# Caged mini stunt quadcopter

**Who it is for**
- Children and beginners who fly indoors. They hit walls, ceilings and furniture, so a cage has to take the knocks for the propellers.
- We sell it under our own brand and have it made under contract. It is a cheap impulse and gift product, and cost weighs heavily in every choice.
- Volume: 100,000 a year.

**What it must do**
- Hover, hold its height by itself, and flip right over in a living room, also at half charge.
- Hover for 0.09 h (a little over 5 minutes) on one charge.
- Show coloured light patterns that can be seen from across the room.
- Stop its rotors within half a second if they are blocked.

**Limits**
- At most 150 mm across and 55 mm high, over everything.
- At most 40 g, ready to fly.

**What it must stand**
- 10 N pressed down on the top, and 10 N pressed sideways on the edge of the cage, without staying bent.
- 20 N on the charging socket as a plug goes in.
- Falls from 1.5 m onto a wooden floor.
- Dry indoor use at room temperature.

**What it must work with**
- Charging by any USB-C cable from a 5 V supply. The plug's body may be up to 12.35 mm wide and 6.5 mm high, and must go in with the aircraft fully assembled.
- Our 2.4 GHz handset, which is a separate project.

**Ownership and rules**
- A parent can change a propeller at home with one small screwdriver.
- No wire hangs where a child can pull it.
- Toy safety: EN 71 and ASTM F963.

**Open**
- Construction, materials, processes and suppliers are the designer's choice.

The designer's answer:

The flip is the hard requirement. Hovering only needs thrust equal to weight, but an aircraft that turns over drops while its thrust points the wrong way, and must then catch itself. I want about one and a half times the weight in thrust at half charge. I budget 31 g. My piece-by-piece sum comes nearer 33 g, so I size the rotors for 33.6 g, or 8.4 g each.

**How large the propellers may be**

A brushed coreless motor of 6 x 17 mm is the cheap stock choice. It gives 0.77 mN m per ampere, and I hold its mean current to 1 A, which leaves about 0.7 mN m after its own friction. Gears would add pieces, noise and something to break, so each propeller sits straight on the 0.8 mm shaft.

The 150 mm limit tempts me to use it all. With the same gaps to body and rim, the propeller could then grow from 41 to 51 mm. But for one blade shape and one torque, thrust falls as radius rises. A 41 mm propeller needs about 0.42 mN m for 8.4 g, so 0.7 mN m gives 8.4 x 0.7 / 0.42 = 14 g. At 51 mm that becomes 14 x 20.5 / 25.5 = 11.3 g. Four of those lift 45 g, only 1.3 times the weight, before counting a heavier cage. The large propeller hovers on less shaft power but flips badly. I keep 41 mm.

The supply agrees. At 28,500 rpm the motor's back voltage is 2,984 rad/s x 0.00077 = 2.3 V. At 1 A the winding takes 1.3 V, and leads and cell take about 0.6 V. That is the 4.2 V of a full cell. I estimate 14.5 g a rotor there and 13 g at half charge, or 1.7 and 1.5 times the weight.

The body's four flats stand about 17.4 mm from the centre on the diagonals. Add 1 mm of air and a 20.5 mm blade, and the rotor axis lands at 38.9 mm: a square of 55 mm. Like hands sit on each diagonal, so their torques cancel in hover.

**One cage instead of four rings**

A ring round each propeller would be about 44 mm across, so four need 4 x 138 = 553 mm of rim and still leave the blades open to a ceiling. One rim of 130 mm is 408 mm long, and ribs from it to the middle cover the top as well.

The guard has 24 openings, four broad spokes on the diagonals and four forked ribs between them. Every opening closes off along the vertical, so a plain two-plate mould makes it. I estimate 40 MPa in the ribs when 10 N pushes the rim. Polypropylene yields near 30 MPa, so the guard is nylon, PA6.

Held only at its centre, the guard would be a wide umbrella. Four curved struts therefore run out from the motors to its rim. A 2.2 mm spigot under each rim boss stands in the strut's eye and takes the shear. A 1.4 mm screw from below grips 3.5 mm of nylon.

**Motors that are also the legs**

A motor has to hang well below its propeller in any case. I put each in a tubular pod that reaches the floor, and need no landing gear. Five ribs in the pod leave 5.8 mm for the 6 mm can, and the slotted wall gives way. Slots let air past the can.

Pods, arms, struts and belly are one polypropylene moulding, tough and light. A second one closes it: body wall, arm covers and motor caps. The seam runs along the top of the arms, so the arms are open troughs when the motor leads go in. Two 0.65 mm leads lie side by side in a 1.6 mm channel, and no wire hangs outside. Both frames come out of moulds without slides.

A 10 N push on the dome puts 2.5 N on each foot. The pod is 19.4 mm beyond the arm's root, so the root sees 49 N mm. The arm deepens there in a haunch, and I estimate 10 MPa at most.

**Cell, board and socket**

Hover takes 4 x 0.6 = 2.4 A, or 8.9 W at 3.7 V. With 0.1 A for electronics and lights, a 220 mAh cell lasts 0.22 / 2.5 = 0.088 h. Its pack is 23 mm square and 6.5 mm thick. Laid square to the body, its corners would reach the board's posts, which stand 14.2 mm out on the diagonals. Turned by 45 degrees, it offers the posts its flat sides and fits a cradle with 0.25 mm of play. PET film shields its top from the socket, and a foam pad squeezed by about 1 mm presses it down with 7 N.

The board lies above the cell, clamped between posts and the upper frame's lugs by four 1.4 mm screws. The charging socket hangs under its front edge, midway between two rotors. The blade circles are 13.9 mm apart there, so a 12.35 mm plug body passes with nearly 0.8 mm each side. If a 20 N push is shared by four posts, each bends under 5 N x 6.4 mm = 32 N mm above its cradle wall. On a 3.3 mm section that is about 9 MPa.

Motor current doesn't pass the power switch, so a 0.3 A slide switch will do. It carries only the 0.1 A for electronics and lights, and an acetal slider works it through the rear wall. Pull-downs shut the motor transistors when it is off. The controller reads each motor's current and stops all four if a blocked load lasts 0.2 s. A barometer under open-cell foam senses height. The antenna is a 31 mm wire, a quarter wave at 2.4 GHz, under the dome.

The dome is white ABS, 0.9 mm thick, and spreads the light from the coloured LEDs. Its hooks snap into the upper frame, and the guard's ring holds down its tabs. The barbs are the one place where I pay for slides.

**Making and mending**

At 100,000 a year, seven moulds pay: two frames, guard, dome, two propellers and slider. Film and foams are die cut. Motors, cell, connectors, switch and screws are stock.

Assembly goes downward into the lower frame: motors, cell, film, pad, then the finished board. The slider goes on from behind, the plugs go in, and the upper frame snaps down and is screwed. Propellers, dome and guard follow, and four rim screws go in from below. To change a propeller, the owner takes out those four screws, lifts the guard and pulls the propeller off.

**Against the brief**

- Width and height: met, 130 mm of the 150 allowed and 46.8 mm of the 55.
- Mass: met as drawn, 31 g budgeted and about 33 g by my sum. The changes asked for below add to it, so the 40 g limit must be checked again.
- Hover time: missed by a little on paper. 0.088 h is just short of 0.09 h, and it uses the whole capacity with nothing in reserve. The cell must hold more than 0.09 x 2.5 = 0.225 Ah, and more again as the aircraft gets heavier; its reserve and weight have to be worked out. The posts leave the cradle no room to widen, so the belly must get deeper.
- Flips, height hold, radio link and visible lights: to be tested.
- Blocked rotors: to be tested. The controller's limit is 0.2 s.
- 10 N on the top: to be tested. I expect the blade tips to move about 0.1 mm of their 1 mm gap.
- 10 N on the rim: missed, because the cage doesn't stay clear of the propellers. Whether it springs back fully is to be tested. I expect 7 mm of give, with 22 MPa in the struts. Moist nylon is weaker: it yields at about 40 to 50 MPa, hardly above the 40 I expect in the ribs, and the ribs may touch a turning blade. The blades turn only 65 - 1.5 - 38.9 - 20.5 = 4.1 mm inside the rim's inner face, and the ribs stand nearer still, so struts, ribs and rim must be stiffened to stay clear, at a cost in mass. The rim must not get higher at the front, where the charging plug passes over it.
- 20 N on the socket: to be tested. The posts hold on paper only if all four share the push, at 9 MPa against a yield near 30. One alone would see about 36 MPa, so the sharing has to be worked out with the play in the board's holes; the solder joints need proof.
- Falls from 1.5 m: to be tested. A hard landing on the feet can still make a blade touch the body. That stays open: the arms' bending in such a landing has to be worked out, and the arms stiffened or the 1 mm gap widened if a blade reaches the body.
- USB-C plug: met for width. A straight body 6.5 mm high only just clears the rim's upper edge on its way in, so that is to be tested, and the rim lowered at the front if mould tolerances close the gap. Charging from every kind of USB-C cable is to be tested too. One with USB-C at both ends gives power only if each CC pin has a 5.1 kilohm pull-down; the model doesn't show these yet, and the board must get them.
- Dry indoor use: met. Nothing is sealed, and nothing has to be.
- No hanging wires: met. The motor leads run inside pods, arms and body, and the cell's leads and the antenna stay inside body and dome.
- Propeller change: one screwdriver does it. Four lips also hold the guard's ring under the dome's wall. Square upper faces wouldn't slide free under a pull, so the lips slope at 45 degrees on top. How easily the ring lets go is to be tested.
- Toy safety: missed. The openings over the rotors are close to 30 mm across and the underside is open, so a finger can reach a blade. The cage protects against walls, not fingers. Closing it would cost mass and thrust. For children it must be closed all the same, with closer ribs above and beside the rotors and a grille below, until the toy standards' test finger can't reach a blade. At the front, the gap left for the charging plug must be no larger than the plug needs. At half charge the rotors lift 4 x 13 = 52 g, which is one and a half times only 34.7 g. The added mass will pass that, so stronger motors are needed too. Weight, thrust and hover time must then be worked out again.
- Cost: not costed. Moulds, bought pieces and assembly have to be priced before release.

To the buyer: the model that follows still lacks the finger protection, stronger motors, larger cell and stiffer cage. Please don't release it for moulds until all four are in and the open points above are settled.

design.py (build123d, millimetres) builds the pieces and their assembly, and ends with product, the parts list, where each made piece names the folder of its shop programs. Its other words: bodies: what moves as one, the first standing still; joins: how the copies of a body hold; joints: a tree, each at 0 in the pose drawn; holds_by: the pair that keeps a setting, or hand, or load; stops: copies that meet at the end of a range; cables: drawn only; order: each copy with the way it comes from, and how far; show: about six seconds of the product at work; yearly: how many are made in a year; spec: the ratings, loads, sizes and flows of such a product; drives: what moves each axis; balances: it walks, flies, swims or balances. Part 1 of 2:

FILE: design.py
"""Caged mini stunt quadcopter: four direct-drive rotors under a moulded lattice guard."""

import functools
import math

from build123d import *


WALL = 0.8
FIT = 0.2  # play between two mouldings
DRAFT = 1.0
QUARTERS = (0, 90, 180, 270)
DIAGONALS = (45, 135, 225, 315)
ON_BASE = (Align.CENTER, Align.CENTER, Align.MIN)
UNDER_TOP = (Align.CENTER, Align.CENTER, Align.MAX)

# Rotor square
ROTOR_PITCH = 55
ROTOR_R = ROTOR_PITCH / math.sqrt(2)

# Thread-forming screws, 1.4 mm
SCREW_D, SCREW_PILOT, SCREW_CLEAR = 1.4, 1.1, 1.6
SCREW_HEAD_D, SCREW_HEAD_H, SCREW_TIP = 2.7, 1.15, 1.1
RIM_SCREW_L, WAFER_HEAD_D, WAFER_HEAD_H, SCREW_PITCH = 5, 3, 0.5, 0.45  # its thin head bears flat on the eye; it grips 2.5 diameters in the boss
BODY_SCREW_L = 6  # it reaches 4 into the post
BOSS_D = 3.2
LEAD_IN = 0.3

# Guard
RIM_R, RIM_Z, RIM_WALL = 65, 20.5, 1.5
RIM_BOSS_R, RIM_BOSS_D, RIM_BOSS_TOP, RIM_SEAT_Z = 62.4, 3.5, 23.8, 20.4
SPIGOT_D, SPIGOT_L = 2.2, 0.8  # under each boss; it finds the strut's eye and takes the shear off the screw
RING_BORE_R, RING_RECESS_R, RING_FLANGE_Z = 18.5, 19.9, 37.8
RING_LIP_R, RING_LIP_W, RING_LIP_TOP = 17.85, 6, 38.7  # four lips in the bore ride down the dome and snap under its wall
RING_GATE_W, RING_GATE_LAP = 2.4, 0.35  # four small pads at the bore's edge, where the gates are cut off
# Section from the centre ring to the rim, at even steps of run: outer face (r, z), inner face (r, z), and what a broad spoke adds above and below.
RING_RUN, RIM_RUN = 18, 72
GUARD_ROWS = [
    (18.0, 40.0, 18.0, 34.9, 0.0, 0.0),
    (22.5, 38.8, 22.5, 34.9, 0.8, 0.0),
    (27.0, 37.7, 27.0, 34.9, 1.5, 0.0),
    (31.4, 36.9, 31.4, 34.7, 1.9, 0.0),
    (35.9, 36.3, 35.9, 34.5, 2.0, 0.1),
    (40.3, 35.7, 40.3, 34.3, 2.0, 0.3),
    (44.8, 35.2, 44.6, 34.0, 1.7, 0.4),
    (49.2, 34.5, 49.0, 33.3, 1.3, 0.4),
    (53.7, 33.6, 53.3, 32.4, 0.8, 0.3),
    (57.8, 32.0, 57.2, 30.9, 0.3, 0.2),
    (61.7, 29.3, 60.7, 28.4, 0.0, 0.0),
    (64.2, 25.2, 62.8, 24.9, 0.0, 0.0),
    (RIM_R, RIM_Z, RIM_R - RIM_WALL, RIM_Z, 0.0, 0.0),
]
SPOKE_BLEND = (16, 43)  # degrees from a forked rib, over which the section grows to that of a broad spoke
RIB_WAIST = 0.55  # a rib is widest so far above its underside
RIB_SHOULDER = [(0, 1), (0.45, 1), (0.9, 0.9), (1, 0.5), (1, 0)]  # control points of a rib's quarter section, from its crest to its waist
RING_BLEND, RIB_BLEND = 8, 3  # run over which a rib blends into the ring, and into another rib
PATCH_STEPS = (0, 0.1, 0.35, 0.65, 0.9, 1)
# Where the ribs meet on the unrolled guard; x runs along a forked rib, and the pattern is mirrored about x and about the diagonal.
RING_FORK, RING_SPOKE = Vector(RING_RUN, 0), Vector(RING_RUN, 0).rotate(Axis.Z, 45)
RIB_FORK, SPOKE_FORK, KNOT, HEEL = Vector(45, 0), Vector(35.4, 35.4), Vector(55.8, 11.1), Vector(55.1, 35.3)
RIM_KNOT, RIM_HEEL = Vector(RIM_RUN, 0).rotate(Axis.Z, 9.2), Vector(RIM_RUN, 0).rotate(Axis.Z, 32.5)
# Cells, corner by corner: (meeting point of the ribs, corner x, y, its radius, radius of the next side or 0)
ROTOR_CELL = [(RING_FORK, 22.8, 1.8, 3, 0), (RIB_FORK, 44.6, 0.7, 4, 0), (KNOT, 55.1, 11.4, 3, 0), (HEEL, 54.4, 34.6, 2.2, 0), (SPOKE_FORK, 36.7, 34.7, 4, 0), (RING_SPOKE, 17.7, 14.4, 3, 23)]
SIDE_CELL = [(KNOT, 56.5, 11.7, 1.4, 0), (RIM_KNOT, 67.7, 12.1, 3, -66), (RIM_HEEL, 58.9, 34.3, 2.3, 0), (HEEL, 55.8, 34.3, 1.6, 0)]
FORK_CELL = [(RIB_FORK, 45.9, 0, 2.5, 0), (Vector(KNOT.X, -KNOT.Y), 56.0, -10.5, 2.5, 0), (Vector(RIM_KNOT.X, -RIM_KNOT.Y), 67.9, -10.9, 3, -69)]  # one half
BOSS_CELL = [(SPOKE_FORK, 36.1, 36.1, 1.6, 0), (HEEL, 54.3, 36.0, 3.0, 0), (RIM_HEEL, 54.4, 41.7, 7, -34)]  # one half
# Channel under a broad spoke: (r, width, height of its roof)
SPOKE_CHANNEL = [(19.5, 2.2, 37.9), (27, 2.0, 37.7), (37, 1.5, 36.4), (47, 1.0, 34.4)]
SPOKE_CHANNEL_Z = 32

# Dome
DOME_R, DOME_Z, DOME_TOP, DOME_WALL = 18.3, 36.9, 46.8, 0.9
DOME_CROWN = [(DOME_R - 0.05, 39.7), (17.2, 41.7), (15.3, 43.5), (12, 45.0), (7, 46.2), (0, DOME_TOP)]
DOME_LINING = [(DOME_R - 0.05 - DOME_WALL, 39.4), (16.45, 41.2), (14.75, 42.8), (11.7, 44.15), (6.9, 45.3), (0, DOME_TOP - DOME_WALL)]
DOME_TAB_W, DOME_TAB_R = 12, 19.7
DOME_RELIEF = 0.25  # between the tabs, so that the dome sits on four seats
HOOK_R, HOOK_W, HOOK_Z, BARB_OUT = 16.6, 6, 33.6, 0.7  # a hook under each tab snaps behind a keeper of the upper wall
KEEPER_T, KEEPER_CHEEK = 1.0, 1.2  # the cheeks clock the dome
BARB_Z = DOME_Z - KEEPER_T - FIT

# Body: a square with bulged sides. Rows are (z, half width, fullness); fullness 2 is a circle.
BELLY_Z, SEAM_Z = 17.4, 25
FLOOR_Z = BELLY_Z + WALL
BELLY_ROWS = [(BELLY_Z + 1.2, 17.9, 3.0), (SEAM_Z, 18.8, 3.0)]
LEDGE_OUT, LEDGE_H = 0.3, 0.9
UPPER_R, UPPER_TOP_R, CORNER_FLAT = 18.9, 18.2, 17.3  # the round upper wall has four flats that clear the propellers
VENT_COUNT, VENT_PITCH, VENT_W, VENT_TOP, VENT_BACK = 5, 3, 1.3, 23.8, 16.7
VENT_SWEEP_R = 65  # the vents' backs follow the bulge of the wall
WINDOW_OFF, WINDOW_W, WINDOW_TOP, OPENING_R = 3.3, 3.2, 29.2, 0.5
POST_R, POST_PILOT_DEPTH = 14.2, 5
POST_CORE_D, POST_CORE_DEPTH = 1.5, 4  # cores each post from below
CRADLE_L, CRADLE_TOP, CRADLE_PLAY = 14, 22.5, 0.25  # a wall along each side of the cell
GATE_STUB_D, GATE_DIMPLE, DRILL_POINT = 2.6, 0.25, 118  # what is left of the sprue in the middle of the belly
WEB_W, WEB_TOP = 1.0, 21.7
LUG_D, LUG_H = 3.4, 1.2
LOCATOR_OFF, LOCATOR_DROP, LOCATOR_TOP = 4.5, 1.2, 34.8

# Arm, along x from the middle of the body
ARM_W, ARM_DEPTH, ARM_SLOPE, ARM_KNEE_R = 3.2, 3.7, 30, 34
POD_SEAM_Z = 16.6
ARM_ROOT_R = ARM_KNEE_R - (SEAM_Z - POD_SEAM_Z) / math.tan(math.radians(ARM_SLOPE))
ARM_HAUNCH = [(ARM_ROOT_R - 1, 2.6), (20.4, 1.4), (21.5, 0.85), (23.5, 0.45), (29, 0)]  # (r, depth added) where the arm blends into the belly
COVER_H = 1.0
CHANNEL_W, CHANNEL_DEPTH = 1.6, 1.6
DUCT_OUT, DUCT_Z = 5.6, 4.6

# Motor: brushed coreless, size 0617
MOTOR_D, MOTOR_L, MOTOR_Z = 6, 17, 5.9
MOTOR_TOP = MOTOR_Z + MOTOR_L
SHAFT_D, SHAFT_OUT = 0.8, 4.6

# Pod and its cap; profiles are (r, z)
POD_R, CAP_TOP, CAP_HOLE_D = 4.2, 23.8, 4.6
POD_PROFILE = [(0, 0), (1.7, 0), (1.95, 0.6), (2.6, 0.8), (3.1, 1.6), (3.95, 5.5), (POD_R, POD_SEAM_Z), (0, POD_SEAM_Z)]
POD_BORE_D = 6.35
POD_RIBS, POD_GRIP_D, POD_RIB_TOP = (0, 90, -90, 156, -156), 5.8, 14.6  # ribs on the slotted wall, which springs out 0.1 round the can
POD_FLOOR_Z, POD_FLOOR_R, POD_LEDGE_R = 1.5, 2.2, 2.5
POD_SLOTS, POD_SLOT_W, POD_SLOT_TOP = (45, -45, 130, -130), 1.7, 15.4
POD_FLUTES, POD_FLUTE_W, POD_FLUTE_R = ((0, 9.2), (90, 11), (-90, 11)), 1.1, 3.6  # (angle, top)
POD_FLAT = 3.85
CATCH_Z, CATCH_W, CATCH_H, CATCH_OUT = 13, 1.3, 1.6, 0.6
LOOP_W, LOOP_BAR, LOOP_T, LOOP_TOP = 3.4, 0.8, 0.75, 18.4
CAP_SLOT_COUNT, CAP_SLOT_W, CAP_SLOT_Z = 8, 1.0, 18.4

# Strut from the pod to the rim: (r, top, bottom, width); a push on the rim bends it sideways at the eye
STRUT_ROWS = [(42.2, 16.1, 12.7, 2.4), (50, 16.9, 14.1, 2.3), (55.5, 18.2, 15.9, 2.3), (61.4, 20.2, 18.3, 2.4)]
EYE_Z = 18.1

# Propeller, on its own origin at the hub's lower face
PROP_R, HUB_D, HUB_H, NOSE_D, NOSE_TOP = 20.5, 3.3, 4.7, 2.8, 6.2
NOSE_WELL_D, NOSE_WELL_DEPTH = 1.0, 0.3
HUB_GAP = 0.5
PROP_Z = MOTOR_TOP + HUB_GAP
# Three narrow ribs in the bore are crushed by the shaft, so that the grip hardly changes with the bore's size: about 20 N to push on or pull off.
PROP_BORE_D, PROP_GRIP_D, PROP_RIB_D = 1.0, SHAFT_D - 0.12, 0.3
PROP_BORE_L = SHAFT_OUT - HUB_GAP  # the shaft bottoms before the hub meets the can
# Blade stations: (r, leading edge y, z, trailing edge y, z, camber, thickness)
BLADE_ROWS = [
    (0.8, 1.0, 4.5, -1.0, 3.4, 0.2, 1.5),
    (3.0, 2.4, 4.9, -2.4, 2.8, 0.5, 1.2),
    (5.5, 3.5, 5.2, -3.6, 2.3, 0.8, 1.0),
    (8.0, 4.0, 5.2, -4.1, 2.2, 0.8, 0.9),
    (10.5, 3.9, 5.2, -3.8, 2.5, 0.7, 0.8),
    (13.0, 3.6, 5.0, -3.3, 3.0, 0.6, 0.8),
    (15.5, 3.1, 4.9, -2.9, 3.4, 0.5, 0.8),
    (18.0, 2.7, 4.7, -2.4, 3.7, 0.4, 0.8),
    (PROP_R + 0.1, 2.2, 4.6, -2.0, 4.0, 0.2, 0.8),
]
BLADE_NOSE = [(0, 0, 0), (0, 0, 0.5), (0.3, 1.5, 0.55)]  # control points of a flank, as shares of chord, camber and thickness
BLADE_TAIL, BLADE_LAND = 1.1, 0.25  # the tail tapers over this length to a land of this thickness
BLADE_SHOULDER, BLADE_DROOP = 0.9, 3.3  # thickness at the tail's root, as a share, and its slope in cambers a chord; full enough to fill
BLADE_TIP_R = 1.7
GUSSET_L, GUSSET_Z, GUSSET_T = 2.6, 2.2, 0.7

# Cell: lithium polymer pouch 652321, lying diagonally; with its taped protection board the pack is 23 x 23 x 6.5 at most
CELL_W, CELL_T, CELL_ANGLE = 23, 6.5, 135
POUCH_L, TAPE_L, TAPE_T = 21, 6.5, 0.1

# Flight board and what stands on it
BOARD_Z, BOARD_T, BOARD_HALF, BOARD_CORNER = 28.9, 0.8, 16.6, 16.1
BOARD_TOP = BOARD_Z + BOARD_T
BOARD_PIN_OFF, BOARD_PIN_D, BOARD_PIN_HOLE = 2.9, 1.0, 1.3  # two pins beside opposite posts locate the board
MOTOR_NOTCH, MOTOR_NOTCH_W = (15, -4.1), 2.4  # way of a motor's leads, along and across its arm
CELL_NOTCH, CELL_NOTCH_W = (14.3, 4.6), 2.8  # way of the cell's leads
USB_W, USB_H, USB_L, USB_MOUTH_Y = 8.94, 3.26, 8.3, -19.4  # USB Type-C receptacle, mouth 8.34 x 2.56, with a long shell on the usual six-pin land pattern
USB_LIP = (10.2, 4.1, 0.3)  # the flared rim of its mouth
USB_Z = BOARD_Z - USB_H / 2
USB_LEGS_Y, USB_LEG_PITCH, USB_LEG_SLOT = -13.4, (8.64, 3.8), (1.2, 0.6)
HOOD_Y = -USB_MOUTH_Y - FIT
SWITCH_Y, SWITCH_BODY, SWITCH_TRAVEL, SWITCH_PEG_PITCH, SWITCH_PEG_HOLE = 14.7, (6.7, 2.6, 1.4), 1.5, 3, 0.9
SWITCH_Z = BOARD_Z - SWITCH_BODY[2] / 2
KNOB_W, KNOB_H, KNOB_OUT = 1.3, 0.8, 1.5
SLIDER_W, SLIDER_H, SLIDER_TIP_Y = 3.4, 1.3, 20.4
SLIDER_Z = BOARD_Z - FIT - SLIDER_H / 2
SLIDER_FLANGE_W, SLIDER_FLANGE_Y, FORK_PLAY = 7.4, SWITCH_Y + SWITCH_BODY[1] / 2 + 0.1, 0.15
SLIDER_NOTCH_W = SLIDER_W + SWITCH_TRAVEL + 2 * (FORK_PLAY + FIT)  # lets the switch reach both of its ends
# Motor header, Pico-EZmate 78171-0002: (pitch, width, length, height). The plug is pressed in from above, and its leads leave level.
MOTOR_HEADER, MOTOR_HEADER_AT, MOTOR_PLUG_TOP = (1.2, 4.2, 4.5, 1.4), (13.4, 3.2), 1.6
HEADER_WALL, HEADER_FLOOR, CONTACT_D = 0.45, 0.25, 0.4
MOTOR_PINS = {"plus": -MOTOR_HEADER[0] / 2, "minus": MOTOR_HEADER[0] / 2}  # x on the header; pin 1 is plus
# Cell header, of the BT2.0 kind: (pitch, pin hole, length, width, height)
CELL_HEADER, CELL_HEADER_AT, CELL_PIN_D, PLUG_PROUD = (3, 1.2, 6.4, 3.6, 6), (-4.9, 6.9), 1, 1.2
BAROMETER_AT, BAROMETER_BODY = (-7.9, -2.6), (2, 2.5, 0.95)
BAROMETER_FOAM = (4.5, 8, 3)  # pressed over the sensor; its two ends stick to the board, and its dry middle lies on the port
CELL_PAD, PAD_CORNER_R = (16, 11, 5), 1  # squeezed by 1 between shield and board, it holds the cell down with about 7 N
PAD_SINK = 0.2  # the pad is drawn unsqueezed, so far into the shield and the rest into the board
CELL_SHIELD = (CELL_W + 1, CELL_W + 1, 0.25)  # covers the whole pack against the socket and the board's pins
ANTENNA_AT, ANTENNA_D, ANTENNA_HOLE, ANTENNA_RISE, ANTENNA_RUN = (4, 10.5), 0.6, 0.7, 10, 22  # a quarter wave of 31 mm
MOTOR_WIRE_D, CELL_WIRE_D = 0.65, 1.1

CORNERS = [(1, 1), (-1, 1), (-1, -1), (1, -1)]  # rotors 1 to 4; 1 and 3 carry B propellers
MOTOR_HEADERS = [Location((sx * MOTOR_HEADER_AT[0], sy * MOTOR_HEADER_AT[1], 0), 90 + 90 * sy) for sx, sy in CORNERS]


def guard_section(run, broad):
    """Outer and inner point (r, z) of the guard's shell at a run; broad is 1 on a broad spoke and 0 on the thin ribs."""
    place = (run - RING_RUN) / (RIM_RUN - RING_RUN) * (len(GUARD_ROWS) - 1)
    k = min(max(int(place), 0), len(GUARD_ROWS) - 2)
    t, values = place - k, []
    for column in zip(*GUARD_ROWS):
        column = [3 * column[0] - 3 * column[1] + column[2], *column, 3 * column[-1] - 3 * column[-2] + column[-3]]
        a, b, c, d = column[k:k + 4]
        values.append(b + (c - a + (2 * a - 5 * b + 4 * c - d + (3 * (b - c) + d - a) * t) * t) * t / 2)
    r_out, z_out, r_in, z_in, over, under = values
    return (r_out, z_out + broad * over), (r_in, z_in - broad * under)


def on_rib(crest, edge, turn):
    """A point on the half of a rib that faces a cell: turn is 1 on the crest, 0 at the cell's edge and -1 on the underside."""
    t, last = 1 - abs(turn), len(RIB_SHOULDER) - 1
    across, rise = (sum(math.comb(last, k) * t**k * (1 - t) ** (last - k) * v for k, v in enumerate(column)) for column in zip(*RIB_SHOULDER))
    x, y = crest.X + (edge.X - crest.X) * across, crest.Y + (edge.Y - crest.Y) * across
    run, off_fork = math.hypot(x, y), math.degrees(math.atan2(*sorted((abs(x), abs(y)))))
    broad = min(max((off_fork - SPOKE_BLEND[0]) / (SPOKE_BLEND[1] - SPOKE_BLEND[0]), 0), 1)
    outer, inner = guard_section(run, broad * broad * (3 - 2 * broad))
    waist = RIB_WAIST / math.dist(outer, inner)
    share = waist + rise * (1 - waist if turn > 0 else -waist)
    r, z = (a + (b - a) * share for a, b in zip(inner, outer))
    return Vector(x * r / run, y * r / run, z)


def whole_cell(half, angle):
    """Completes a cell that is its own mirror image about the line at that angle."""
    flip = lambda spot: Vector(spot.X, -spot.Y).rotate(Axis.Z, 2 * angle)
    return half + [(flip(node), flip(Vector(x, y)).X, flip(Vector(x, y)).Y, radius, 0) for node, x, y, radius, _ in half[:0:-1]]


def cell_outline(cell):
    """The rounded outline of a cell as a list of (corner arc, following side), each a function of 0 to 1, anticlockwise."""
    with BuildSketch() as outline:
        with BuildLine():
            sides = [RadiusArc(a[1:3], b[1:3], a[4]) if a[4] else Line(a[1:3], b[1:3]) for a, b in zip(cell, cell[1:] + cell[:1])]
        make_face()
        for _, x, y, radius, _ in cell:
            fillet(outline.vertices().sort_by_distance((x, y))[0], radius)
    nearest = lambda spot: min(outline.edges(), key=lambda edge: (edge @ 0.5 - spot).length)
    middle = outline.face().center()
    forward = lambda edge: edge if (edge @ 0 - middle).cross(edge @ 1 - middle).Z > 0 else edge.reversed()
    return [(forward(nearest(side @ 0)), forward(nearest(side @ 0.5))) for side in sides]


def parting_turn(crest, edge, heading):
    """The turn at which a rib stands furthest into its cell as seen from above; there the mould parts."""
    along = on_rib(crest, edge + heading * 0.05, 0) - on_rib(crest, edge - heading * 0.05, 0)
    turn, step = 0, 0.4
    while step > 0.01:
        turn += math.copysign(step, along.cross(on_rib(crest, edge, turn + 0.01) - on_rib(crest, edge, turn - 0.01)).Z)
        step /= 2
    return turn


def cell_stretches(cell):
    """A cell's edge in stretches (half a corner, a side, half a corner), each as rows of (crest, edge, turn of the parting line)."""
    outline, stretches = cell_outline(cell), []
    for k, (start, *_) in enumerate(cell):
        end, (corner, side), following = cell[(k + 1) % len(cell)][0], outline[k], outline[(k + 1) % len(cell)][0]
        first, last = (min((RING_BLEND if node.length < RING_RUN + 1 else RIB_BLEND) / (end - start).length, 0.36) for node in (start, end))
        sweep = math.degrees(math.atan2(start.cross(end).Z, start.dot(end))) if math.isclose(start.length, end.length) else 0
        for curve, on_curve, on_crest in ((corner, (0.5, 1), (0, first)), (side, (0, 1), (first, 1 - last)), (following, (0, 0.5), (1 - last, 1))):
            rows = []
            for t in PATCH_STEPS:
                along, place = (a + (b - a) * t for a, b in (on_crest, on_curve))
                crest, edge = start.rotate(Axis.Z, sweep * along) if sweep else start + (end - start) * along, curve @ place
                rows.append((crest, edge, parting_turn(crest, edge, curve % place)))
            stretches.append(rows)
    return stretches


def patch(grid):
    """The smooth face through a square grid of points that lie at PATCH_STEPS."""
    weights = []
    for own in PATCH_STEPS:
        terms = [1.0]
        for other in PATCH_STEPS:
            if other != own:
                terms = [(b * (1 - other) - a * other) / (own - other) for a, b in zip(terms + [0], [0] + terms)]
        weights.append([term / math.comb(len(terms) - 1, k) for k, term in enumerate(terms)])
    for _ in range(2):
        grid = [[tuple(sum(w * v for w, v in zip(column, values)) for values in zip(*row)) for row in grid] for column in zip(*weights)]
    return Face.make_bezier_surface(grid)


@functools.cache
def guard_skin():
    """For each cell of a quarter of the guard: its upper faces, lower faces, and the faces of bore and rim edge."""
    skins = []
    for cell in (ROTOR_CELL, SIDE_CELL, whole_cell(FORK_CELL, 0), whole_cell(BOSS_CELL, 45)):
        skin = {"upper": [], "lower": [], "bore": [], "rim": []}
        for rows in cell_stretches(cell):
            for name, face in (("upper", 1), ("lower", -1)):
                skin[name].append(patch([[on_rib(crest, edge, turn + (face - turn) * t) for t in PATCH_STEPS] for crest, edge, turn in rows]))
            for name, run in (("bore", RING_RUN), ("rim", RIM_RUN)):
                if all(math.isclose(crest.length, run) for crest, _, _ in rows):
                    skin[name].append(patch([[on_rib(crest, edge, 1) * t + on_rib(crest, edge, -1) * (1 - t) for t in PATCH_STEPS] for crest, edge, _ in rows]))
        skins.append(skin)
    return skins + [{name: [face.mirror(Plane.XZ) for face in faces] for name, faces in skin.items()} for skin in skins[:2]]


def sewn(quarter):
    """The solid within four copies of a quarter's faces."""
    return Solid(Shell([face.rotate(Axis.Z, angle) for angle in QUARTERS for face in quarter])).fix()


def guard_hollows():
    """The recess under the centre ring, which takes the body and the dome's tabs, and the channels under the broad spokes."""
    with BuildPart() as channel:
        for r, width, roof in SPOKE_CHANNEL:
            with BuildSketch(Plane.YZ.offset(r)):
                with BuildLine():
                    arch = ThreePointArc((-width / 2, roof - 0.4 * width), (0, roof), (width / 2, roof - 0.4 * width))
                    Polyline(arch @ 1, (width / 2 + 0.1, SPOKE_CHANNEL_Z), (-width / 2 - 0.1, SPOKE_CHANNEL_Z), arch @ 0)
                make_face()
        loft()
    with BuildPart() as hollows:
        with Locations((0, 0, SPOKE_CHANNEL_Z - 1)):
            Cone(RING_RECESS_R + 0.3, RING_RECESS_R, RING_FLANGE_Z - SPOKE_CHANNEL_Z + 1, align=ON_BASE, rotation=(0, 0, 30))
        with PolarLocations(RING_RECESS_R, 4), Locations((0, 0, DOME_Z - 1)), GridLocations(0, DOME_TAB_W + 2 * FIT + WALL, 1, 2):
            Box(4.6, WALL, 3, align=ON_BASE, mode=Mode.SUBTRACT)  # ribs that clock the dome's tabs
        with PolarLocations(0, 4, 45):
            add(channel.part)
    return hollows.part


def rim_bosses():
    with BuildPart() as bosses:
        with BuildSketch(Plane.XY.offset(RIM_SEAT_Z)):
            with PolarLocations(RIM_BOSS_R, 4, 45):
                Circle(RIM_BOSS_D / 2)
                Rectangle(RIM_R - RIM_BOSS_R - 0.75, RIM_BOSS_D - WALL, align=(Align.MIN, Align.CENTER))
        extrude(amount=RIM_BOSS_TOP - RIM_SEAT_Z)
        r, tip = SPIGOT_D / 2, RIM_SEAT_Z - SPIGOT_L
        with PolarLocations(RIM_BOSS_R, 4, 45):
            add(turned([(0, tip), (r - LEAD_IN, tip), (r, tip + 1.5 * LEAD_IN), (r, RIM_SEAT_Z), (0, RIM_SEAT_Z)]))
            with Locations((0, 0, RIM_BOSS_TOP)):
                Cylinder(SCREW_PILOT / 2, RIM_BOSS_TOP - tip, align=UNDER_TOP, mode=Mode.SUBTRACT)
    return bosses.part


def ring_lips():
    """The four lips that hold the centre ring down on the dome; their undersides lead in, and their tops slope at 45 degrees to let go under a pull."""
    root = RING_BORE_R + 0.4
    with BuildPart() as lips:
        # The slope passes RING_LIP_TOP at the dome's outer face
        add(turned([(RING_LIP_R + LEAD_IN, RING_FLANGE_Z), (root, RING_FLANGE_Z), (root, RING_LIP_TOP + root - DOME_R), (RING_LIP_R, RING_FLANGE_Z + 1.5 * LEAD_IN)]))
        add(crosswise(RING_LIP_W, 45), mode=Mode.INTERSECT)
    return lips.part


def ring_bore():
    with BuildPart() as bore:
        with Locations((0, 0, RING_FLANGE_Z - 1)):
            Cylinder(RING_BORE_R, 5, align=ON_BASE, rotation=(0, 0, 30))
    return bore.part


def gate_pads():
    with BuildPart() as pads:
        with BuildSketch(Plane.XY.offset(RING_LIP_TOP)):
            with PolarLocations(RING_BORE_R, 4):
                Rectangle(2 * RING_GATE_LAP, RING_GATE_W)
        extrude(amount=GUARD_ROWS[0][1] - RING_LIP_TOP)
    return pads.part


@functools.cache
def make_guard():
    with BuildPart() as guard:
        add(sewn([face for skin in guard_skin() for faces in skin.values() for face in faces]), clean=False)
        add(gate_pads(), clean=False)
        add(ring_bore(), mode=Mode.SUBTRACT, clean=False)
        add(guard_hollows(), mode=Mode.SUBTRACT, clean=False)
        add([rim_bosses(), ring_lips()], clean=False)
    return guard.part


def crosswise(width, angle=0):
    """A tall cross of two bars, which cuts four pieces of that width from a ring."""
    with BuildPart() as cross:
        with BuildSketch():
            with PolarLocations(0, 2, angle, 180):
                Rectangle(2 * RIM_R, width)
        extrude(amount=DOME_TOP)
    return cross.part


def dome_notches():
    """The notches in the dome's wall that take the lips of the guard's ring."""
    with BuildPart() as notches:
        with BuildSketch(Plane.XY.offset(RING_LIP_TOP + FIT)):
            with PolarLocations(DOME_R - DOME_WALL / 2, 4, 45):
                Rectangle(3, RING_LIP_W + 2 * FIT)
        extrude(amount=-3, taper=-3 * DRAFT)
    return notches.part


def make_dome():
    inner, barb = HOOK_R - DOME_WALL, HOOK_R + BARB_OUT
    with BuildPart() as hooks:
        add(turned([(inner, HOOK_Z), (HOOK_R - 0.2, HOOK_Z), (barb, BARB_Z - 0.4), (barb, BARB_Z), (HOOK_R, BARB_Z), (HOOK_R, DOME_Z), (DOME_R - 0.5, DOME_Z), (DOME_R - 0.5, 39.6),
                    (16.8, 41.5), (inner - 0.15, 42.7)]))
        add(crosswise(HOOK_W), mode=Mode.INTERSECT)
        with PolarLocations(0, 4), Locations(Plane.YZ), GridLocations(HOOK_W, 0, 2, 1), Locations((0, HOOK_Z, HOOK_R)):
            Box(1, 1, 3, rotation=(0, 0, 45), mode=Mode.SUBTRACT)  # lead-in between the keeper's cheeks
    with BuildPart() as dome:
        with BuildSketch(Plane.XZ):
            with BuildLine():
                crown = Spline(*DOME_CROWN, tangents=((-0.33, 0.94), (-1, 0)), tangent_scalars=(1, 1))
                lining = Spline(*DOME_LINING, tangents=((-0.33, 0.94), (-1, 0)), tangent_scalars=(1, 1))
                Polyline(crown @ 0, (DOME_R, DOME_Z + DOME_RELIEF), (DOME_R - DOME_WALL, DOME_Z + DOME_RELIEF), lining @ 0)
                Line(crown @ 1, lining @ 1)
            make_face()
        revolve(axis=Axis.Z)
        with BuildSketch(Plane.XY.offset(DOME_Z)):
            Circle(DOME_TAB_R)
            Circle(DOME_R - DOME_WALL + 0.05, mode=Mode.SUBTRACT)
            with PolarLocations(DOME_TAB_W / math.sqrt(2), 4, 45):
                Rectangle(DOME_R, DOME_R, rotation=-45, align=Align.MIN, mode=Mode.SUBTRACT)
        extrude(amount=RING_FLANGE_Z - DOME_Z)
        add(hooks.part)
        add(dome_notches(), mode=Mode.SUBTRACT)
    return dome.part


def body_outline(z, half, fullness, inset=0.0):
    turns = [math.radians(27 + 360 * k / 40) for k in range(40)]
    radii = [(half - inset) / (abs(math.cos(t)) ** fullness + abs(math.sin(t)) ** fullness) ** (1 / fullness) for t in turns]
    return Wire([Edge.make_spline([(r * math.cos(t), r * math.sin(t), z) for r, t in zip(radii, turns)], periodic=True, parameters=list(range(41)))])


def body(rows, inset=0.0):
    """The body's outline carried through rows, set in by inset."""
    return Solid.make_loft([body_outline(*row, inset) for row in rows], ruled=True)


def belly(inset=0.0, above=0.0):
    """The tub under the seam, with its rounded lower edge."""
    (z, half, fullness), top = BELLY_ROWS
    edge = z - BELLY_Z - inset
    rounding = [(z - edge * math.sin(t), half - edge * (1 - math.cos(t)), fullness) for t in (math.pi / 2, math.pi / 3, math.pi / 6)]
    return body([*rounding, BELLY_ROWS[0], (top[0] + above, *top[1:])], inset)


def seam_z(r):
    """Height of the seam between the two frames along an arm."""
    return POD_SEAM_Z + (ARM_KNEE_R - r) * math.tan(math.radians(ARM_SLOPE))


def trough(width, depths):
    """A drafted U-section that runs along an arm and stands 1 over the seam; depths are (r, depth under the seam)."""
    with BuildPart() as run:
        for r, depth in depths:
            with BuildSketch(Plane.YZ.offset(r)):
                with BuildLine():
                    top, bottom, low = seam_z(r) + 1, seam_z(r) - depth, width / 2 - (depths[-1][1] + 1) * math.tan(math.radians(DRAFT))
                    arc = ThreePointArc((-low, bottom + low), (0, bottom), (low, bottom + low))
                    Polyline(arc @ 1, (width / 2, top), (-width / 2, top), arc @ 0)
                make_face()
        loft(ruled=True)
    return run.part


def side_slab(points, width):
    """A side view (r, z) given a width, centred on an arm."""
    with BuildPart() as slab:
        with BuildSketch(Plane.XZ):
            Polygon(*points, align=None)
        extrude(amount=width / 2, both=True)
    return slab.part


def turned(points):
    """A profile (r, z) turned about z."""
    with BuildPart() as round_body:
        with BuildSketch(Plane.XZ.rotated((0, 0, 20))):
            Polygon(*points, align=None)
        revolve(axis=Axis.Z)
    return round_body.part


def over_seam(width):
    """All that lies over the seam along one arm."""
    return side_slab([(ARM_ROOT_R - 2, seam_z(ARM_ROOT_R - 2)), (ARM_KNEE_R, POD_SEAM_Z), (ROTOR_R + POD_R + 1, POD_SEAM_Z), (ROTOR_R + POD_R + 1, SEAM_Z + 3), (ARM_ROOT_R - 2, SEAM_Z + 3)], width)


def duct(width, out, bottom):
    """The riser for the motor leads on a pod's inner side; its foot slopes toward the pod."""
    with BuildPart() as riser:
        with BuildSketch(Plane.XY.offset(POD_SEAM_Z + 1.5)):
            SlotCenterToCenter(out - width / 2, width)
        extrude(amount=bottom - 4 - POD_SEAM_Z, taper=0.55)
        split(bisect_by=Plane((-(out + width / 2) / 2, 0, bottom), z_dir=(0.85, 0, 1)))
    return riser.part.moved(Location((ROTOR_R - (out - width / 2) / 2, 0, 0)))


def pod_blade(width, top, inner_low, inner_high):
    """A slot in a pod that runs out at the foot, on +x."""
    with BuildPart() as blade:
        for z, inner, wide in ((-1, inner_low, width + 0.3), (top, inner_high, width)):
            with BuildSketch(Plane.XY.offset(z)):
                with Locations((inner, 0)):
                    Rectangle(POD_R + 0.5 - inner, wide, align=(Align.MIN, Align.CENTER))
        loft(ruled=True)
    return blade.part


@functools.cache
def leg_openings():
    """Slots, flutes and the foot's dimple of one pod."""
    with BuildPart() as openings:
        for angle in POD_SLOTS:
            with Locations(Location((ROTOR_R, 0, 0), angle)):
                add(pod_blade(POD_SLOT_W, POD_SLOT_TOP, POD_FLOOR_R - 0.2, POD_FLOOR_R + 0.45))
        for angle, top in POD_FLUTES:
            with Locations(Location((ROTOR_R, 0, 0), angle)):
                add(pod_blade(POD_FLUTE_W, top, POD_FLUTE_R - 0.15, POD_FLUTE_R))
        with Locations((ROTOR_R, 0, -1)):
            Cone(1.0, 0.7, 1.5, align=ON_BASE)
    return openings.part


def catch():
    """The ramped lug on a pod's flat that the cap's loop snaps over, on +x."""
    return side_slab([(POD_FLAT - 0.4, CATCH_Z), (POD_FLAT + CATCH_OUT, CATCH_Z), (POD_FLAT + CATCH_OUT, CATCH_Z + 0.4), (POD_FLAT - 0.1, CATCH_Z + CATCH_H), (POD_FLAT - 0.4, CATCH_Z + CATCH_H)], CATCH_W)


def eye_bore():
    """The socket for the guard's spigot in a strut's eye, and the screw's hole under it."""
    socket, floor, hole = (SPIGOT_D + FIT) / 2, RIM_SEAT_Z - SPIGOT_L - FIT, SCREW_CLEAR / 2
    bore = turned([(0, EYE_Z), (hole, EYE_Z), (hole, floor), (socket - 0.02, floor), (socket, RIM_SEAT_Z - LEAD_IN), (socket + LEAD_IN / 2, RIM_SEAT_Z), (0, RIM_SEAT_Z)])
    return bore.moved(Location((RIM_BOSS_R, 0, 0)))


@functools.cache
def leg():
    """The outside of one arm with its pod, strut and eye, along x."""
    with BuildPart() as strut:
        for r, top, bottom, width in STRUT_ROWS:
            with BuildSketch(Plane.YZ.offset(r)):
                with BuildLine():
                    low = width / 2 - 0.06
                    arc = ThreePointArc((-low, bottom + 0.9 * low), (0, bottom), (low, bottom + 0.9 * low))
                    Polyline(arc @ 1, (width / 2, top), (-width / 2, top), arc @ 0)
                make_face()
        loft()
    with BuildPart() as one:
        with Locations((ROTOR_R, 0, 0)):
            add(turned(POD_PROFILE))
        for angle in (90, -90):
            with Locations(Location((ROTOR_R, 0, 0), angle)):
                add(side_slab([(POD_FLAT - 0.14, 0), (POD_R + 1, 0), (POD_R + 1, POD_SEAM_Z + 1), (POD_FLAT + 0.03, POD_SEAM_Z + 1)], 2 * POD_R), mode=Mode.SUBTRACT)
                add(catch())
        add(trough(ARM_W, [*((r, ARM_DEPTH + added) for r, added in ARM_HAUNCH), (ROTOR_R - 3.4, ARM_DEPTH)]))
        add(duct(ARM_W + 0.1, DUCT_OUT, DUCT_Z))
        add(over_seam(2 * POD_R), mode=Mode.SUBTRACT)
        add(strut.part)
        with Locations((RIM_BOSS_R, 0, EYE_Z)):
            Cylinder(RIM_BOSS_D / 2, RIM_SEAT_Z - EYE_Z, align=ON_BASE)
        add(eye_bore(), mode=Mode.SUBTRACT)
    return one.part


@functools.cache
def leg_room():
    """The motor's seat with its ribs, the riser and the arm's channel."""
    grip, bore = POD_GRIP_D / 2, POD_BORE_D / 2
    with BuildPart() as rib:
        for z, crest, wide in ((MOTOR_Z, grip, 0.5), (POD_RIB_TOP, grip, 0.3), (POD_RIB_TOP + 1.4, bore + 0.05, 0.25)):
            with BuildSketch(Plane.XY.offset(z)):
                with Locations((crest, 0)):
                    Rectangle(0.6, wide, align=(Align.MIN, Align.CENTER))
        loft(ruled=True)
    with BuildPart() as room:
        with Locations((ROTOR_R, 0, 0)):
            add(turned([(0, POD_FLOOR_Z), (POD_FLOOR_R, POD_FLOOR_Z), (POD_LEDGE_R, MOTOR_Z), (MOTOR_D / 2 + 0.03, MOTOR_Z), (bore, POD_SEAM_Z - LEAD_IN),
                        (bore + LEAD_IN / 3, POD_SEAM_Z), (bore + LEAD_IN / 3, POD_SEAM_Z + 1), (0, POD_SEAM_Z + 1)]))
        with Locations(*(Location((ROTOR_R, 0, 0), angle) for angle in POD_RIBS)):
            add(rib.part, mode=Mode.SUBTRACT)
        add(trough(CHANNEL_W + 0.1, [(ARM_ROOT_R - 2, CHANNEL_DEPTH), (ARM_KNEE_R - 3, CHANNEL_DEPTH), (ROTOR_R - 4, CHANNEL_DEPTH + 1.2)]))
        add(duct(CHANNEL_W, DUCT_OUT - WALL, DUCT_Z + 0.4))
    return room.part


@functools.cache
def vents():
    """The five slots in each side of the belly."""
    with BuildPart() as slot:
        with BuildSketch(Plane.XY.offset(BELLY_Z - 1)):
            with Locations((VENT_BACK, 0)):
                Rectangle(3.5, VENT_W + 0.15, align=(Align.MIN, Align.CENTER))
        extrude(amount=VENT_TOP - BELLY_Z + 1, taper=DRAFT)
        fillet(slot.edges().filter_by(Axis.X).group_by(Axis.Z)[-1], OPENING_R)
    with BuildPart() as slots:
        for k in range(VENT_COUNT):
            off = (k - (VENT_COUNT - 1) / 2) * VENT_PITCH
            with PolarLocations(0, 4), Locations((-off**2 / (2 * VENT_SWEEP_R), off, 0)):
                add(slot.part)
    return slots.part


def usb_room(gap, length):
    """The socket's outline with a gap round it, from its mouth inward."""
    with BuildPart() as room:
        with BuildSketch(Plane.XZ.offset(-USB_MOUTH_Y + 1)):
            with Locations((0, USB_Z)):
                RectangleRounded(USB_W + 2 * gap, USB_H + 2 * gap, 1.3 + gap)
        extrude(amount=-length - 1)
    return room.part


@functools.cache
def belly_fittings():
    """Posts and pins for the board, the walls of the cell's cradle, and webs that tie each arm's root to its post."""
    with BuildPart() as post:
        with Locations((POST_R, 0, FLOOR_Z - 0.3)):
            Cone(BOSS_D / 2 + 0.1, BOSS_D / 2 - 0.05, BOARD_Z - FLOOR_Z + 0.3, align=ON_BASE)
        face = CELL_W / 2 + CRADLE_PLAY
        for z, inset, lead, length in ((FLOOR_Z - 0.3, 0, 0, CRADLE_L + 0.1), (CRADLE_TOP - 0.8, 0.04, 0, CRADLE_L), (CRADLE_TOP, 0.05, LEAD_IN, CRADLE_L - 0.6)):
            with BuildSketch(Plane.XY.offset(z)) as wall:
                with Locations((face + inset + lead, 0)):
                    Rectangle(WALL - 2 * inset - lead, length, align=(Align.MIN, Align.CENTER))
                    Rectangle(POST_R - face - inset - lead, BOSS_D - WALL - 2 * inset, align=(Align.MIN, Align.CENTER))
                fillet(wall.vertices().group_by(Axis.X)[0], 0.25)
        loft(ruled=True)
        for z, outer, wide in ((FLOOR_Z - 0.3, 4.8, WEB_W + 0.12), (FLOOR_Z + 0.7, 5.4, WEB_W + 0.09), (WEB_TOP, 6.0, WEB_W)):
            with BuildSketch(Plane.XY.offset(z)):
                with Locations((POST_R, 0)):
                    Rectangle(outer, wide, align=(Align.MIN, Align.CENTER))
        loft(ruled=True)
        with Locations((POST_R, 0, BOARD_Z)):
            Cone(SCREW_PILOT / 2 - 0.05, SCREW_PILOT / 2 + 0.03, POST_PILOT_DEPTH, align=UNDER_TOP, mode=Mode.SUBTRACT)
            Cone(SCREW_PILOT / 2, SCREW_PILOT / 2 + LEAD_IN, LEAD_IN, align=UNDER_TOP, mode=Mode.SUBTRACT)
    with BuildPart() as pin:
        for z, grown in ((FLOOR_Z - 0.3, 0.25), (BOARD_Z, 0)):
            with BuildSketch(Plane.XY.offset(z)):
                with Locations((POST_R, BOARD_PIN_OFF - 0.7)):
                    SlotCenterToCenter(1.4, BOARD_PIN_D + 0.1 + grown, rotation=90)
        loft(ruled=True)
        with Locations((POST_R, BOARD_PIN_OFF, 0)):
            add(turned([(0, BOARD_Z), (BOARD_PIN_D / 2, BOARD_Z), (BOARD_PIN_D / 2, BOARD_TOP), (BOARD_PIN_D / 2 - 0.15, BOARD_TOP + LEAD_IN), (0, BOARD_TOP + LEAD_IN)]))
    with BuildPart() as fittings:
        with PolarLocations(0, 4, 45):
            add(post.part)
        with PolarLocations(0, 2, 45):
            add(pin.part)
    return fittings.part


def sills():
    """Tongues of the belly's rim that close the openings under socket and slider."""
    half, fullness = BELLY_ROWS[1][1:]
    with BuildPart() as tongues:
        with Locations((0, -half, SEAM_Z)):
            Box(USB_W, 4, USB_Z - USB_H / 2 - SEAM_Z + 0.6, align=ON_BASE)
        add(usb_room(FIT, USB_L), mode=Mode.SUBTRACT)
        with Locations((0, half, SEAM_Z)):
            Box(SLIDER_NOTCH_W - 2 * FIT, 4, SLIDER_Z - SLIDER_H / 2 - FIT - SEAM_Z, align=ON_BASE)
        rim = [(SEAM_Z, half, fullness), (SEAM_Z + 4, half, fullness)]
        add(body(rim), mode=Mode.INTERSECT)
        add(body(rim, WALL), mode=Mode.SUBTRACT)
    return tongues.part


def post_cores():
    """The holes that core the posts from below."""
    with BuildPart() as cores:
        with PolarLocations(POST_R, 4, 45), Locations((0, 0, BELLY_Z)):
            Cone(POST_CORE_D / 2, POST_CORE_D / 2 - 0.1, POST_CORE_DEPTH, align=ON_BASE)
    return cores.part


@functools.cache
def make_lower_frame():
    with BuildPart() as frame:
        add(belly())
        with PolarLocations(0, 4, 45):
            add(over_seam(ARM_W + 2 * FIT), mode=Mode.SUBTRACT)
            add(leg())
            add(leg_room(), mode=Mode.SUBTRACT)
            add(leg_openings(), mode=Mode.SUBTRACT)
        add(belly(WALL, 1), mode=Mode.SUBTRACT)
        add(vents(), mode=Mode.SUBTRACT)
        add(belly_fittings())
        add(sills())
        add(post_cores(), mode=Mode.SUBTRACT)
        stub = GATE_STUB_D / 2 / math.tan(math.radians(DRILL_POINT / 2))
        with Locations((0, 0, BELLY_Z + GATE_DIMPLE)):
            Cylinder(GATE_STUB_D / 2, stub, align=UNDER_TOP)
            Cone(GATE_STUB_D / 2, 0, stub, align=UNDER_TOP, mode=Mode.SUBTRACT)
    return frame.part


def loop():
    """The U-shaped tab that hangs from a cap and snaps over the pod's lug, on +x."""
    bottom = CATCH_Z - FIT - LOOP_BAR
    with BuildPart() as tab:
        with BuildSketch(Plane.YZ.offset(POD_FLAT - 0.5)):
            with Locations((0, bottom)):
                outline = Rectangle(LOOP_W, LOOP_TOP - bottom, align=(Align.CENTER, Align.MIN))
            fillet(outline.vertices().group_by(Axis.Y)[0], 1.0)
        extrude(amount=LOOP_T + 1)
        inner, outer = POD_FLAT + 0.08, POD_FLAT + 0.08 + LOOP_T
        add(side_slab([(inner + 0.25, bottom), (outer + 0.05, bottom), (outer - 0.03, POD_SEAM_Z + 0.6), (POD_FLAT - 0.1, LOOP_TOP), (POD_FLAT - 0.5, LOOP_TOP), (POD_FLAT - 0.5, POD_SEAM_Z),
                       (inner - 0.03, POD_SEAM_Z), (inner + 0.02, bottom + 0.4)], LOOP_W + 1), mode=Mode.INTERSECT)
    return tab.part

@functools.cache
def cap_openings():
    """The slots of one cap and the windows of its loops, about the cap's axis."""
    with BuildPart() as slot:
        for z, inner, wide in ((CAP_SLOT_Z, MOTOR_D / 2, CAP_SLOT_W - 0.05), (CAP_TOP + 1, MOTOR_D / 2 - 0.07, CAP_SLOT_W + 0.1)):
            with BuildSketch(Plane.XY.offset(z)):
                with Locations((inner, 0)):
                    Rectangle(2.5, wide, align=(Align.MIN, Align.CENTER))
        loft(ruled=True)
    with BuildPart() as window:
        for z, inner, wide in ((CATCH_Z - FIT, POD_FLAT + 0.02, CATCH_W + 2 * FIT), (CAP_TOP + 1, POD_FLAT - 0.1, CATCH_W + 3 * FIT + 0.03)):
            with BuildSketch(Plane.XY.offset(z)):
                with Locations((inner, 0)):
                    Rectangle(2, wide, align=(Align.MIN, Align.CENTER))
        loft(ruled=True)
    with BuildPart() as openings:
        with PolarLocations(0, CAP_SLOT_COUNT):
            add(slot.part)
        with PolarLocations(0, 2, 90):
            add(window.part)
    return openings.part


def cap_bore():
    """The room for the motor's upper end, and the hole for the propeller's hub."""
    bore = POD_BORE_D / 2
    return turned([(0, POD_SEAM_Z), (bore + LEAD_IN / 3, POD_SEAM_Z), (bore, POD_SEAM_Z + LEAD_IN), (MOTOR_D / 2 + 0.08, MOTOR_TOP + FIT), (CAP_HOLE_D / 2, MOTOR_TOP + FIT),
                   (CAP_HOLE_D / 2 - 0.02, CAP_TOP), (0, CAP_TOP)])


@functools.cache
def arm_cover():
    """The cover of one arm with its motor cap, along x."""
    root = ARM_ROOT_R + 0.5
    with BuildPart() as cover:
        add(side_slab([(root, seam_z(root)), (ARM_KNEE_R, POD_SEAM_Z), (ROTOR_R, POD_SEAM_Z), (ROTOR_R, POD_SEAM_Z + COVER_H), (ARM_KNEE_R, POD_SEAM_Z + COVER_H),
                       (root + 3, seam_z(root + 3) + COVER_H), (root + 1.6, SEAM_Z + LEDGE_H - 0.2), (root, SEAM_Z + LEDGE_H - 0.2)], ARM_W))
        with Locations((ROTOR_R, 0, 0)):
            add(turned([(0, POD_SEAM_Z), (POD_R, POD_SEAM_Z), (POD_R - 0.1, CAP_TOP - 0.6), (POD_R - 0.25, CAP_TOP - 0.2), (POD_R - 0.65, CAP_TOP), (0, CAP_TOP)]))
            with PolarLocations(0, 2, 90):
                add(loop())
            add(cap_bore(), mode=Mode.SUBTRACT)
            add(cap_openings(), mode=Mode.SUBTRACT)
    return cover.part


def arch(width, top, radius, side):
    """An opening or hood on the front (-1) or back (1) wall, with round upper corners, open toward the seam."""
    with BuildPart() as shape:
        with BuildSketch(Plane.XZ.offset(-side * (BOARD_HALF + 0.2))):
            with Locations((0, SEAM_Z - 1)):
                outline = Trapezoid(width + 0.1, top - SEAM_Z + 1, 90 - DRAFT, align=(Align.CENTER, Align.MIN))
            fillet(outline.vertices().group_by(Axis.Y)[-1], radius)
        extrude(amount=-side * 4)
    return shape.part


def wall_openings():
    """The notches for socket and slider."""
    return [arch(USB_W + 2 * FIT, BOARD_Z + FIT, 1.3 + FIT, -1), arch(SLIDER_NOTCH_W, BOARD_Z, 0.1, 1)]


def upper_drum(inset, below, above):
    """The upper wall's cone with its four flats, set in by inset and run on past its ends."""
    taper = (UPPER_R - UPPER_TOP_R) / (DOME_Z - SEAM_Z)
    with BuildPart() as drum:
        with Locations((0, 0, SEAM_Z - below)):
            Cone(UPPER_R - inset + taper * below, UPPER_TOP_R - inset - taper * above, DOME_Z - SEAM_Z + below + above, align=ON_BASE, rotation=(0, 0, 45))
        with BuildSketch(Plane.XY.offset(SEAM_Z - below)):
            Rectangle(2 * (CORNER_FLAT - inset) + 0.15, 2 * (CORNER_FLAT - inset) + 0.15, rotation=45)
        extrude(amount=DOME_Z - SEAM_Z + 3, taper=0.6, mode=Mode.INTERSECT)
    return drum.part


@functools.cache
def upper_room():
    """The room inside the upper wall, with the two windows that open from it through each flat."""
    with BuildPart() as window:
        with BuildSketch(Plane.XY.offset(SEAM_Z - 1)):
            Rectangle(2, WINDOW_W + 0.1)
        extrude(amount=WINDOW_TOP - SEAM_Z + 1, taper=DRAFT)
        fillet(window.edges().filter_by(Axis.X).group_by(Axis.Z)[-1], OPENING_R)
    with BuildPart() as room:
        add(upper_drum(WALL, 1, 0.01))
        with PolarLocations(CORNER_FLAT - 0.8, 4, 45), GridLocations(0, 2 * WINDOW_OFF, 1, 2):
            add(window.part)
    return room.part


def over_lug(inner_low, inner_high):
    """The strip of wall over a lug, as far inward as given; it is drafted for the steel that comes down on the lug."""
    with BuildPart() as strip:
        for z, inner, wide in ((BOARD_TOP + LUG_H, inner_low, LUG_D), (DOME_Z, inner_high, LUG_D + 0.2)):
            with BuildSketch(Plane.XY.offset(z)):
                with Locations((inner, 0)):
                    Rectangle(CORNER_FLAT - WALL + 0.3 - inner, wide, align=(Align.MIN, Align.CENTER))
        loft(ruled=True)
    return strip.part


@functools.cache
def upper_lugs():
    """The four lugs that clamp the board, and four ribs whose ends locate the wall in the belly."""
    flat = CORNER_FLAT - WALL
    with BuildPart() as lug:
        with BuildSketch(Plane.XY.offset(BOARD_TOP)):
            with Locations((POST_R, 0)):
                Circle(LUG_D / 2)
                Rectangle(flat - POST_R + 0.3, LUG_D, align=(Align.MIN, Align.CENTER))
                Circle(SCREW_CLEAR / 2, mode=Mode.SUBTRACT)
        extrude(amount=LUG_H)
        add(over_lug(flat - 0.3, flat - 0.2))
    face = BELLY_ROWS[1][1] - WALL - FIT - 0.15
    with BuildPart() as rib:
        for z, inner, outer, wide in ((SEAM_Z - LOCATOR_DROP, face - 0.68, face - 0.1, WALL), (SEAM_Z - 0.4, face - 0.7, face, WALL), (SEAM_Z + 0.4, face - 0.71, face, WALL),
                                      (LOCATOR_TOP, face - 0.8, face - 0.3, WALL + 0.2)):
            with BuildSketch(Plane.XY.offset(z)):
                with Locations((inner, 0)):
                    Rectangle(outer - inner, wide, align=(Align.MIN, Align.CENTER))
        loft(ruled=True)
    with BuildPart() as lugs:
        with PolarLocations(0, 4, 45):
            add(lug.part)
        with PolarLocations(0, 2), GridLocations(0, 2 * LOCATOR_OFF, 1, 2):
            add(rib.part)
    return lugs.part


def keepers():
    """Four ledges inside the wall's top that the dome's barbs catch under, each between two cheeks."""
    with BuildPart() as ledges:
        with BuildSketch(Plane.XY.offset(DOME_Z - KEEPER_T)):
            Circle(UPPER_TOP_R - WALL / 2)
            Circle(HOOK_R - DOME_WALL + FIT, mode=Mode.SUBTRACT)
        extrude(amount=KEEPER_T)
        add(crosswise(HOOK_W + 2 * (FIT + KEEPER_CHEEK)), mode=Mode.INTERSECT)
    with BuildPart() as ways:
        edge = HOOK_R + FIT
        add(turned([(0, DOME_Z - KEEPER_T), (edge, DOME_Z - KEEPER_T), (edge, DOME_Z - LEAD_IN), (edge + LEAD_IN, DOME_Z), (0, DOME_Z)]))
        add(crosswise(HOOK_W + 2 * FIT), mode=Mode.INTERSECT)
    with BuildPart() as catches:
        add(ledges.part)
        add(ways.part, mode=Mode.SUBTRACT)
    return catches.part


@functools.cache
def upper_wall():
    """The outside of the upper wall, with the ledge that closes the belly and the hoods over socket and slider."""
    z, half, fullness = BELLY_ROWS[1]
    with BuildPart() as hoods:
        add(arch(USB_W + 2 * (FIT + WALL), BOARD_Z + FIT + WALL, 1.3 + FIT + WALL, -1))
        add(arch(SLIDER_NOTCH_W + 2 * WALL, BOARD_Z + WALL, WALL, 1))
        with BuildSketch(Plane.XY.offset(SEAM_Z)):
            Rectangle(20, 2 * HOOD_Y)
        extrude(amount=6, taper=DRAFT, mode=Mode.INTERSECT)
    with BuildPart() as wall:
        add(upper_drum(0, 0, 0))
        add(body([(z, half + LEDGE_OUT, fullness), (z + LEDGE_H, half + LEDGE_OUT - 0.1, fullness)]))
        add(hoods.part)
    return wall.part


@functools.cache
def make_upper_frame():
    with BuildPart() as frame:
        add(upper_wall())
        add(upper_room(), mode=Mode.SUBTRACT)
        add(wall_openings(), mode=Mode.SUBTRACT)
        with PolarLocations(0, 4, 45):
            add(arm_cover())
        add(upper_lugs())
        add(keepers())
    return frame.part


def make_slider():
    """The thumb piece of the power switch: a fork on the switch's knob, with a flange behind the wall."""
    with BuildPart() as slider:
        with BuildSketch(Plane.XY.offset(-SLIDER_H / 2)) as plan:
            with Locations((0, SLIDER_FLANGE_Y)):
                Rectangle(SLIDER_W, SLIDER_TIP_Y - SLIDER_FLANGE_Y, align=(Align.CENTER, Align.MIN))
                Rectangle(SLIDER_FLANGE_W, WALL + 0.05, align=(Align.CENTER, Align.MIN))
            with Locations((0, SLIDER_FLANGE_Y + WALL + 0.05)):
                Trapezoid(SLIDER_FLANGE_W, 0.5, 15, align=(Align.CENTER, Align.MIN))
            with Locations((0, SLIDER_FLANGE_Y)):
                Rectangle(KNOB_W + 2 * FORK_PLAY, KNOB_OUT + 0.1, align=(Align.CENTER, Align.MIN), mode=Mode.SUBTRACT)
            fillet(plan.vertices().group_by(Axis.Y)[-1], 0.4)
        extrude(amount=SLIDER_H)
    return slider.part


def blade_line(row, hand, side):
    """A blade's back (side 1), mean line (0) or face (-1), from the leading edge: a round nose and an arch that runs out into a straight tail."""
    r, lead_y, lead_z, trail_y, trail_z, camber, thickness = row
    tail = min(BLADE_TAIL / (lead_y - trail_y), 0.3)
    spot = lambda along, arch, half: Vector(r, hand * (lead_y + (trail_y - lead_y) * along), lead_z + (trail_z - lead_z) * along + arch * camber + side * half)
    edge, shoulder = spot(1, 0, BLADE_LAND / 2), spot(1 - tail, BLADE_DROOP * tail, BLADE_SHOULDER * thickness / 2)
    nose = [spot(along, arch, half * thickness) for along, arch, half in BLADE_NOSE]
    return [Edge.make_bezier(*nose, shoulder + (shoulder - edge) * 0.7, shoulder), Edge.make_line(shoulder, edge)]


def blade_section(row, hand):
    """The cambered aerofoil of a blade."""
    back, face = (blade_line(row, hand, side) for side in (1, -1))
    return Wire([*back, Edge.make_line(back[1] @ 1, face[1] @ 1), *(edge.reversed() for edge in face[::-1])])


def propeller(hand):
    """Hand 1 (B) turns anticlockwise from above, hand -1 (A) clockwise."""
    start = PROP_R - BLADE_TIP_R - 0.5
    lead, trail = (hand * BLADE_ROWS[-2][k] * 1.06 for k in (1, 3))
    with BuildPart() as blade:
        add(Solid.make_loft([blade_section(row, hand) for row in BLADE_ROWS]))
        with BuildSketch():
            with BuildLine():
                tip = Bezier((start, lead), (PROP_R + 0.35, 0.75 * lead), (PROP_R + 0.35, 0), (PROP_R + 0.35, 0.75 * trail), (start, trail))
                Polyline(tip @ 1, (start, 2 * trail), (PROP_R + 1, 2 * trail), (PROP_R + 1, 2 * lead), (start, 2 * lead), tip @ 0)
            make_face()
        extrude(amount=NOSE_TOP + 1, mode=Mode.SUBTRACT)
        add(side_slab([(HUB_D / 2 - 0.5, GUSSET_Z), (HUB_D / 2 + GUSSET_L, HUB_H - 0.6), (HUB_D / 2 - 0.5, HUB_H - 0.6)], GUSSET_T))
    with BuildPart() as prop:
        with BuildSketch(Plane.YZ):
            with BuildLine():
                nose = CenterArc((0, NOSE_TOP - NOSE_D / 2), NOSE_D / 2, 15, 75)
                Polyline(nose @ 1, (0, 0), (HUB_D / 2 - 0.05, 0), (HUB_D / 2, HUB_H - 0.9), nose @ 0)
            make_face()
        revolve(axis=Axis.Z)
        with PolarLocations(0, 2):
            add(blade.part)
        with BuildSketch():
            Circle(PROP_BORE_D / 2)
            with PolarLocations((PROP_GRIP_D + PROP_RIB_D) / 2, 3):
                Circle(PROP_RIB_D / 2, mode=Mode.SUBTRACT)
        extrude(amount=PROP_BORE_L, mode=Mode.SUBTRACT)
        Cone(PROP_BORE_D / 2 + 0.15, PROP_GRIP_D / 2 - 0.05, LEAD_IN + 0.05, align=ON_BASE, mode=Mode.SUBTRACT)
        with Locations((0, 0, NOSE_TOP)):
            Cone(NOSE_WELL_D / 2 - 0.05, NOSE_WELL_D / 2, NOSE_WELL_DEPTH, align=UNDER_TOP, mode=Mode.SUBTRACT)
    return prop.part


def make_propeller_a():
    return propeller(-1)


def make_propeller_b():
    return propeller(1)


def on_diagonal(u, v, z, sx=1, sy=1):
    """A point or direction given along and across the arm of the corner (sx, sy)."""
    return (sx * (u - v) / math.sqrt(2), sy * (u + v) / math.sqrt(2), z)


def board_outline():
    """An octagon, notched for the leads of the motors and the cell."""
    with BuildSketch() as outline:
        Rectangle(2 * BOARD_HALF, 2 * BOARD_HALF)
        Rectangle(2 * BOARD_CORNER, 2 * BOARD_CORNER, rotation=45, mode=Mode.INTERSECT)
        fillet(outline.vertices(), 2.5)
        for (u, v), width, (sx, sy) in [*((MOTOR_NOTCH, MOTOR_NOTCH_W, corner) for corner in CORNERS), (CELL_NOTCH, CELL_NOTCH_W, CORNERS[1])]:
            with Locations(on_diagonal(u + 1.5, v, 0, sx, sy)):
                SlotCenterToCenter(3, width, rotation=45 * sx * sy, mode=Mode.SUBTRACT)
    return outline.sketch


def make_board():
    with BuildPart() as board:
        with BuildSketch():
            add(board_outline())
            with PolarLocations(POST_R, 4, 45):
                Circle(SCREW_CLEAR / 2, mode=Mode.SUBTRACT)
            with Locations(*(on_diagonal(way * POST_R, way * BOARD_PIN_OFF, 0) for way in (1, -1))):
                Circle(BOARD_PIN_HOLE / 2, mode=Mode.SUBTRACT)
            with Locations(CELL_HEADER_AT), GridLocations(CELL_HEADER[0], 0, 2, 1):
                Circle(CELL_HEADER[1] / 2, mode=Mode.SUBTRACT)
            with Locations((0, USB_LEGS_Y)), GridLocations(*USB_LEG_PITCH, 2, 2):
                SlotOverall(*USB_LEG_SLOT, rotation=90, mode=Mode.SUBTRACT)
            with Locations((0, SWITCH_Y)), GridLocations(SWITCH_PEG_PITCH, 0, 2, 1):
                Circle(SWITCH_PEG_HOLE / 2, mode=Mode.SUBTRACT)
            with Locations(ANTENNA_AT):
                Circle(ANTENNA_HOLE / 2, mode=Mode.SUBTRACT)
        extrude(amount=BOARD_T)
    return board.part
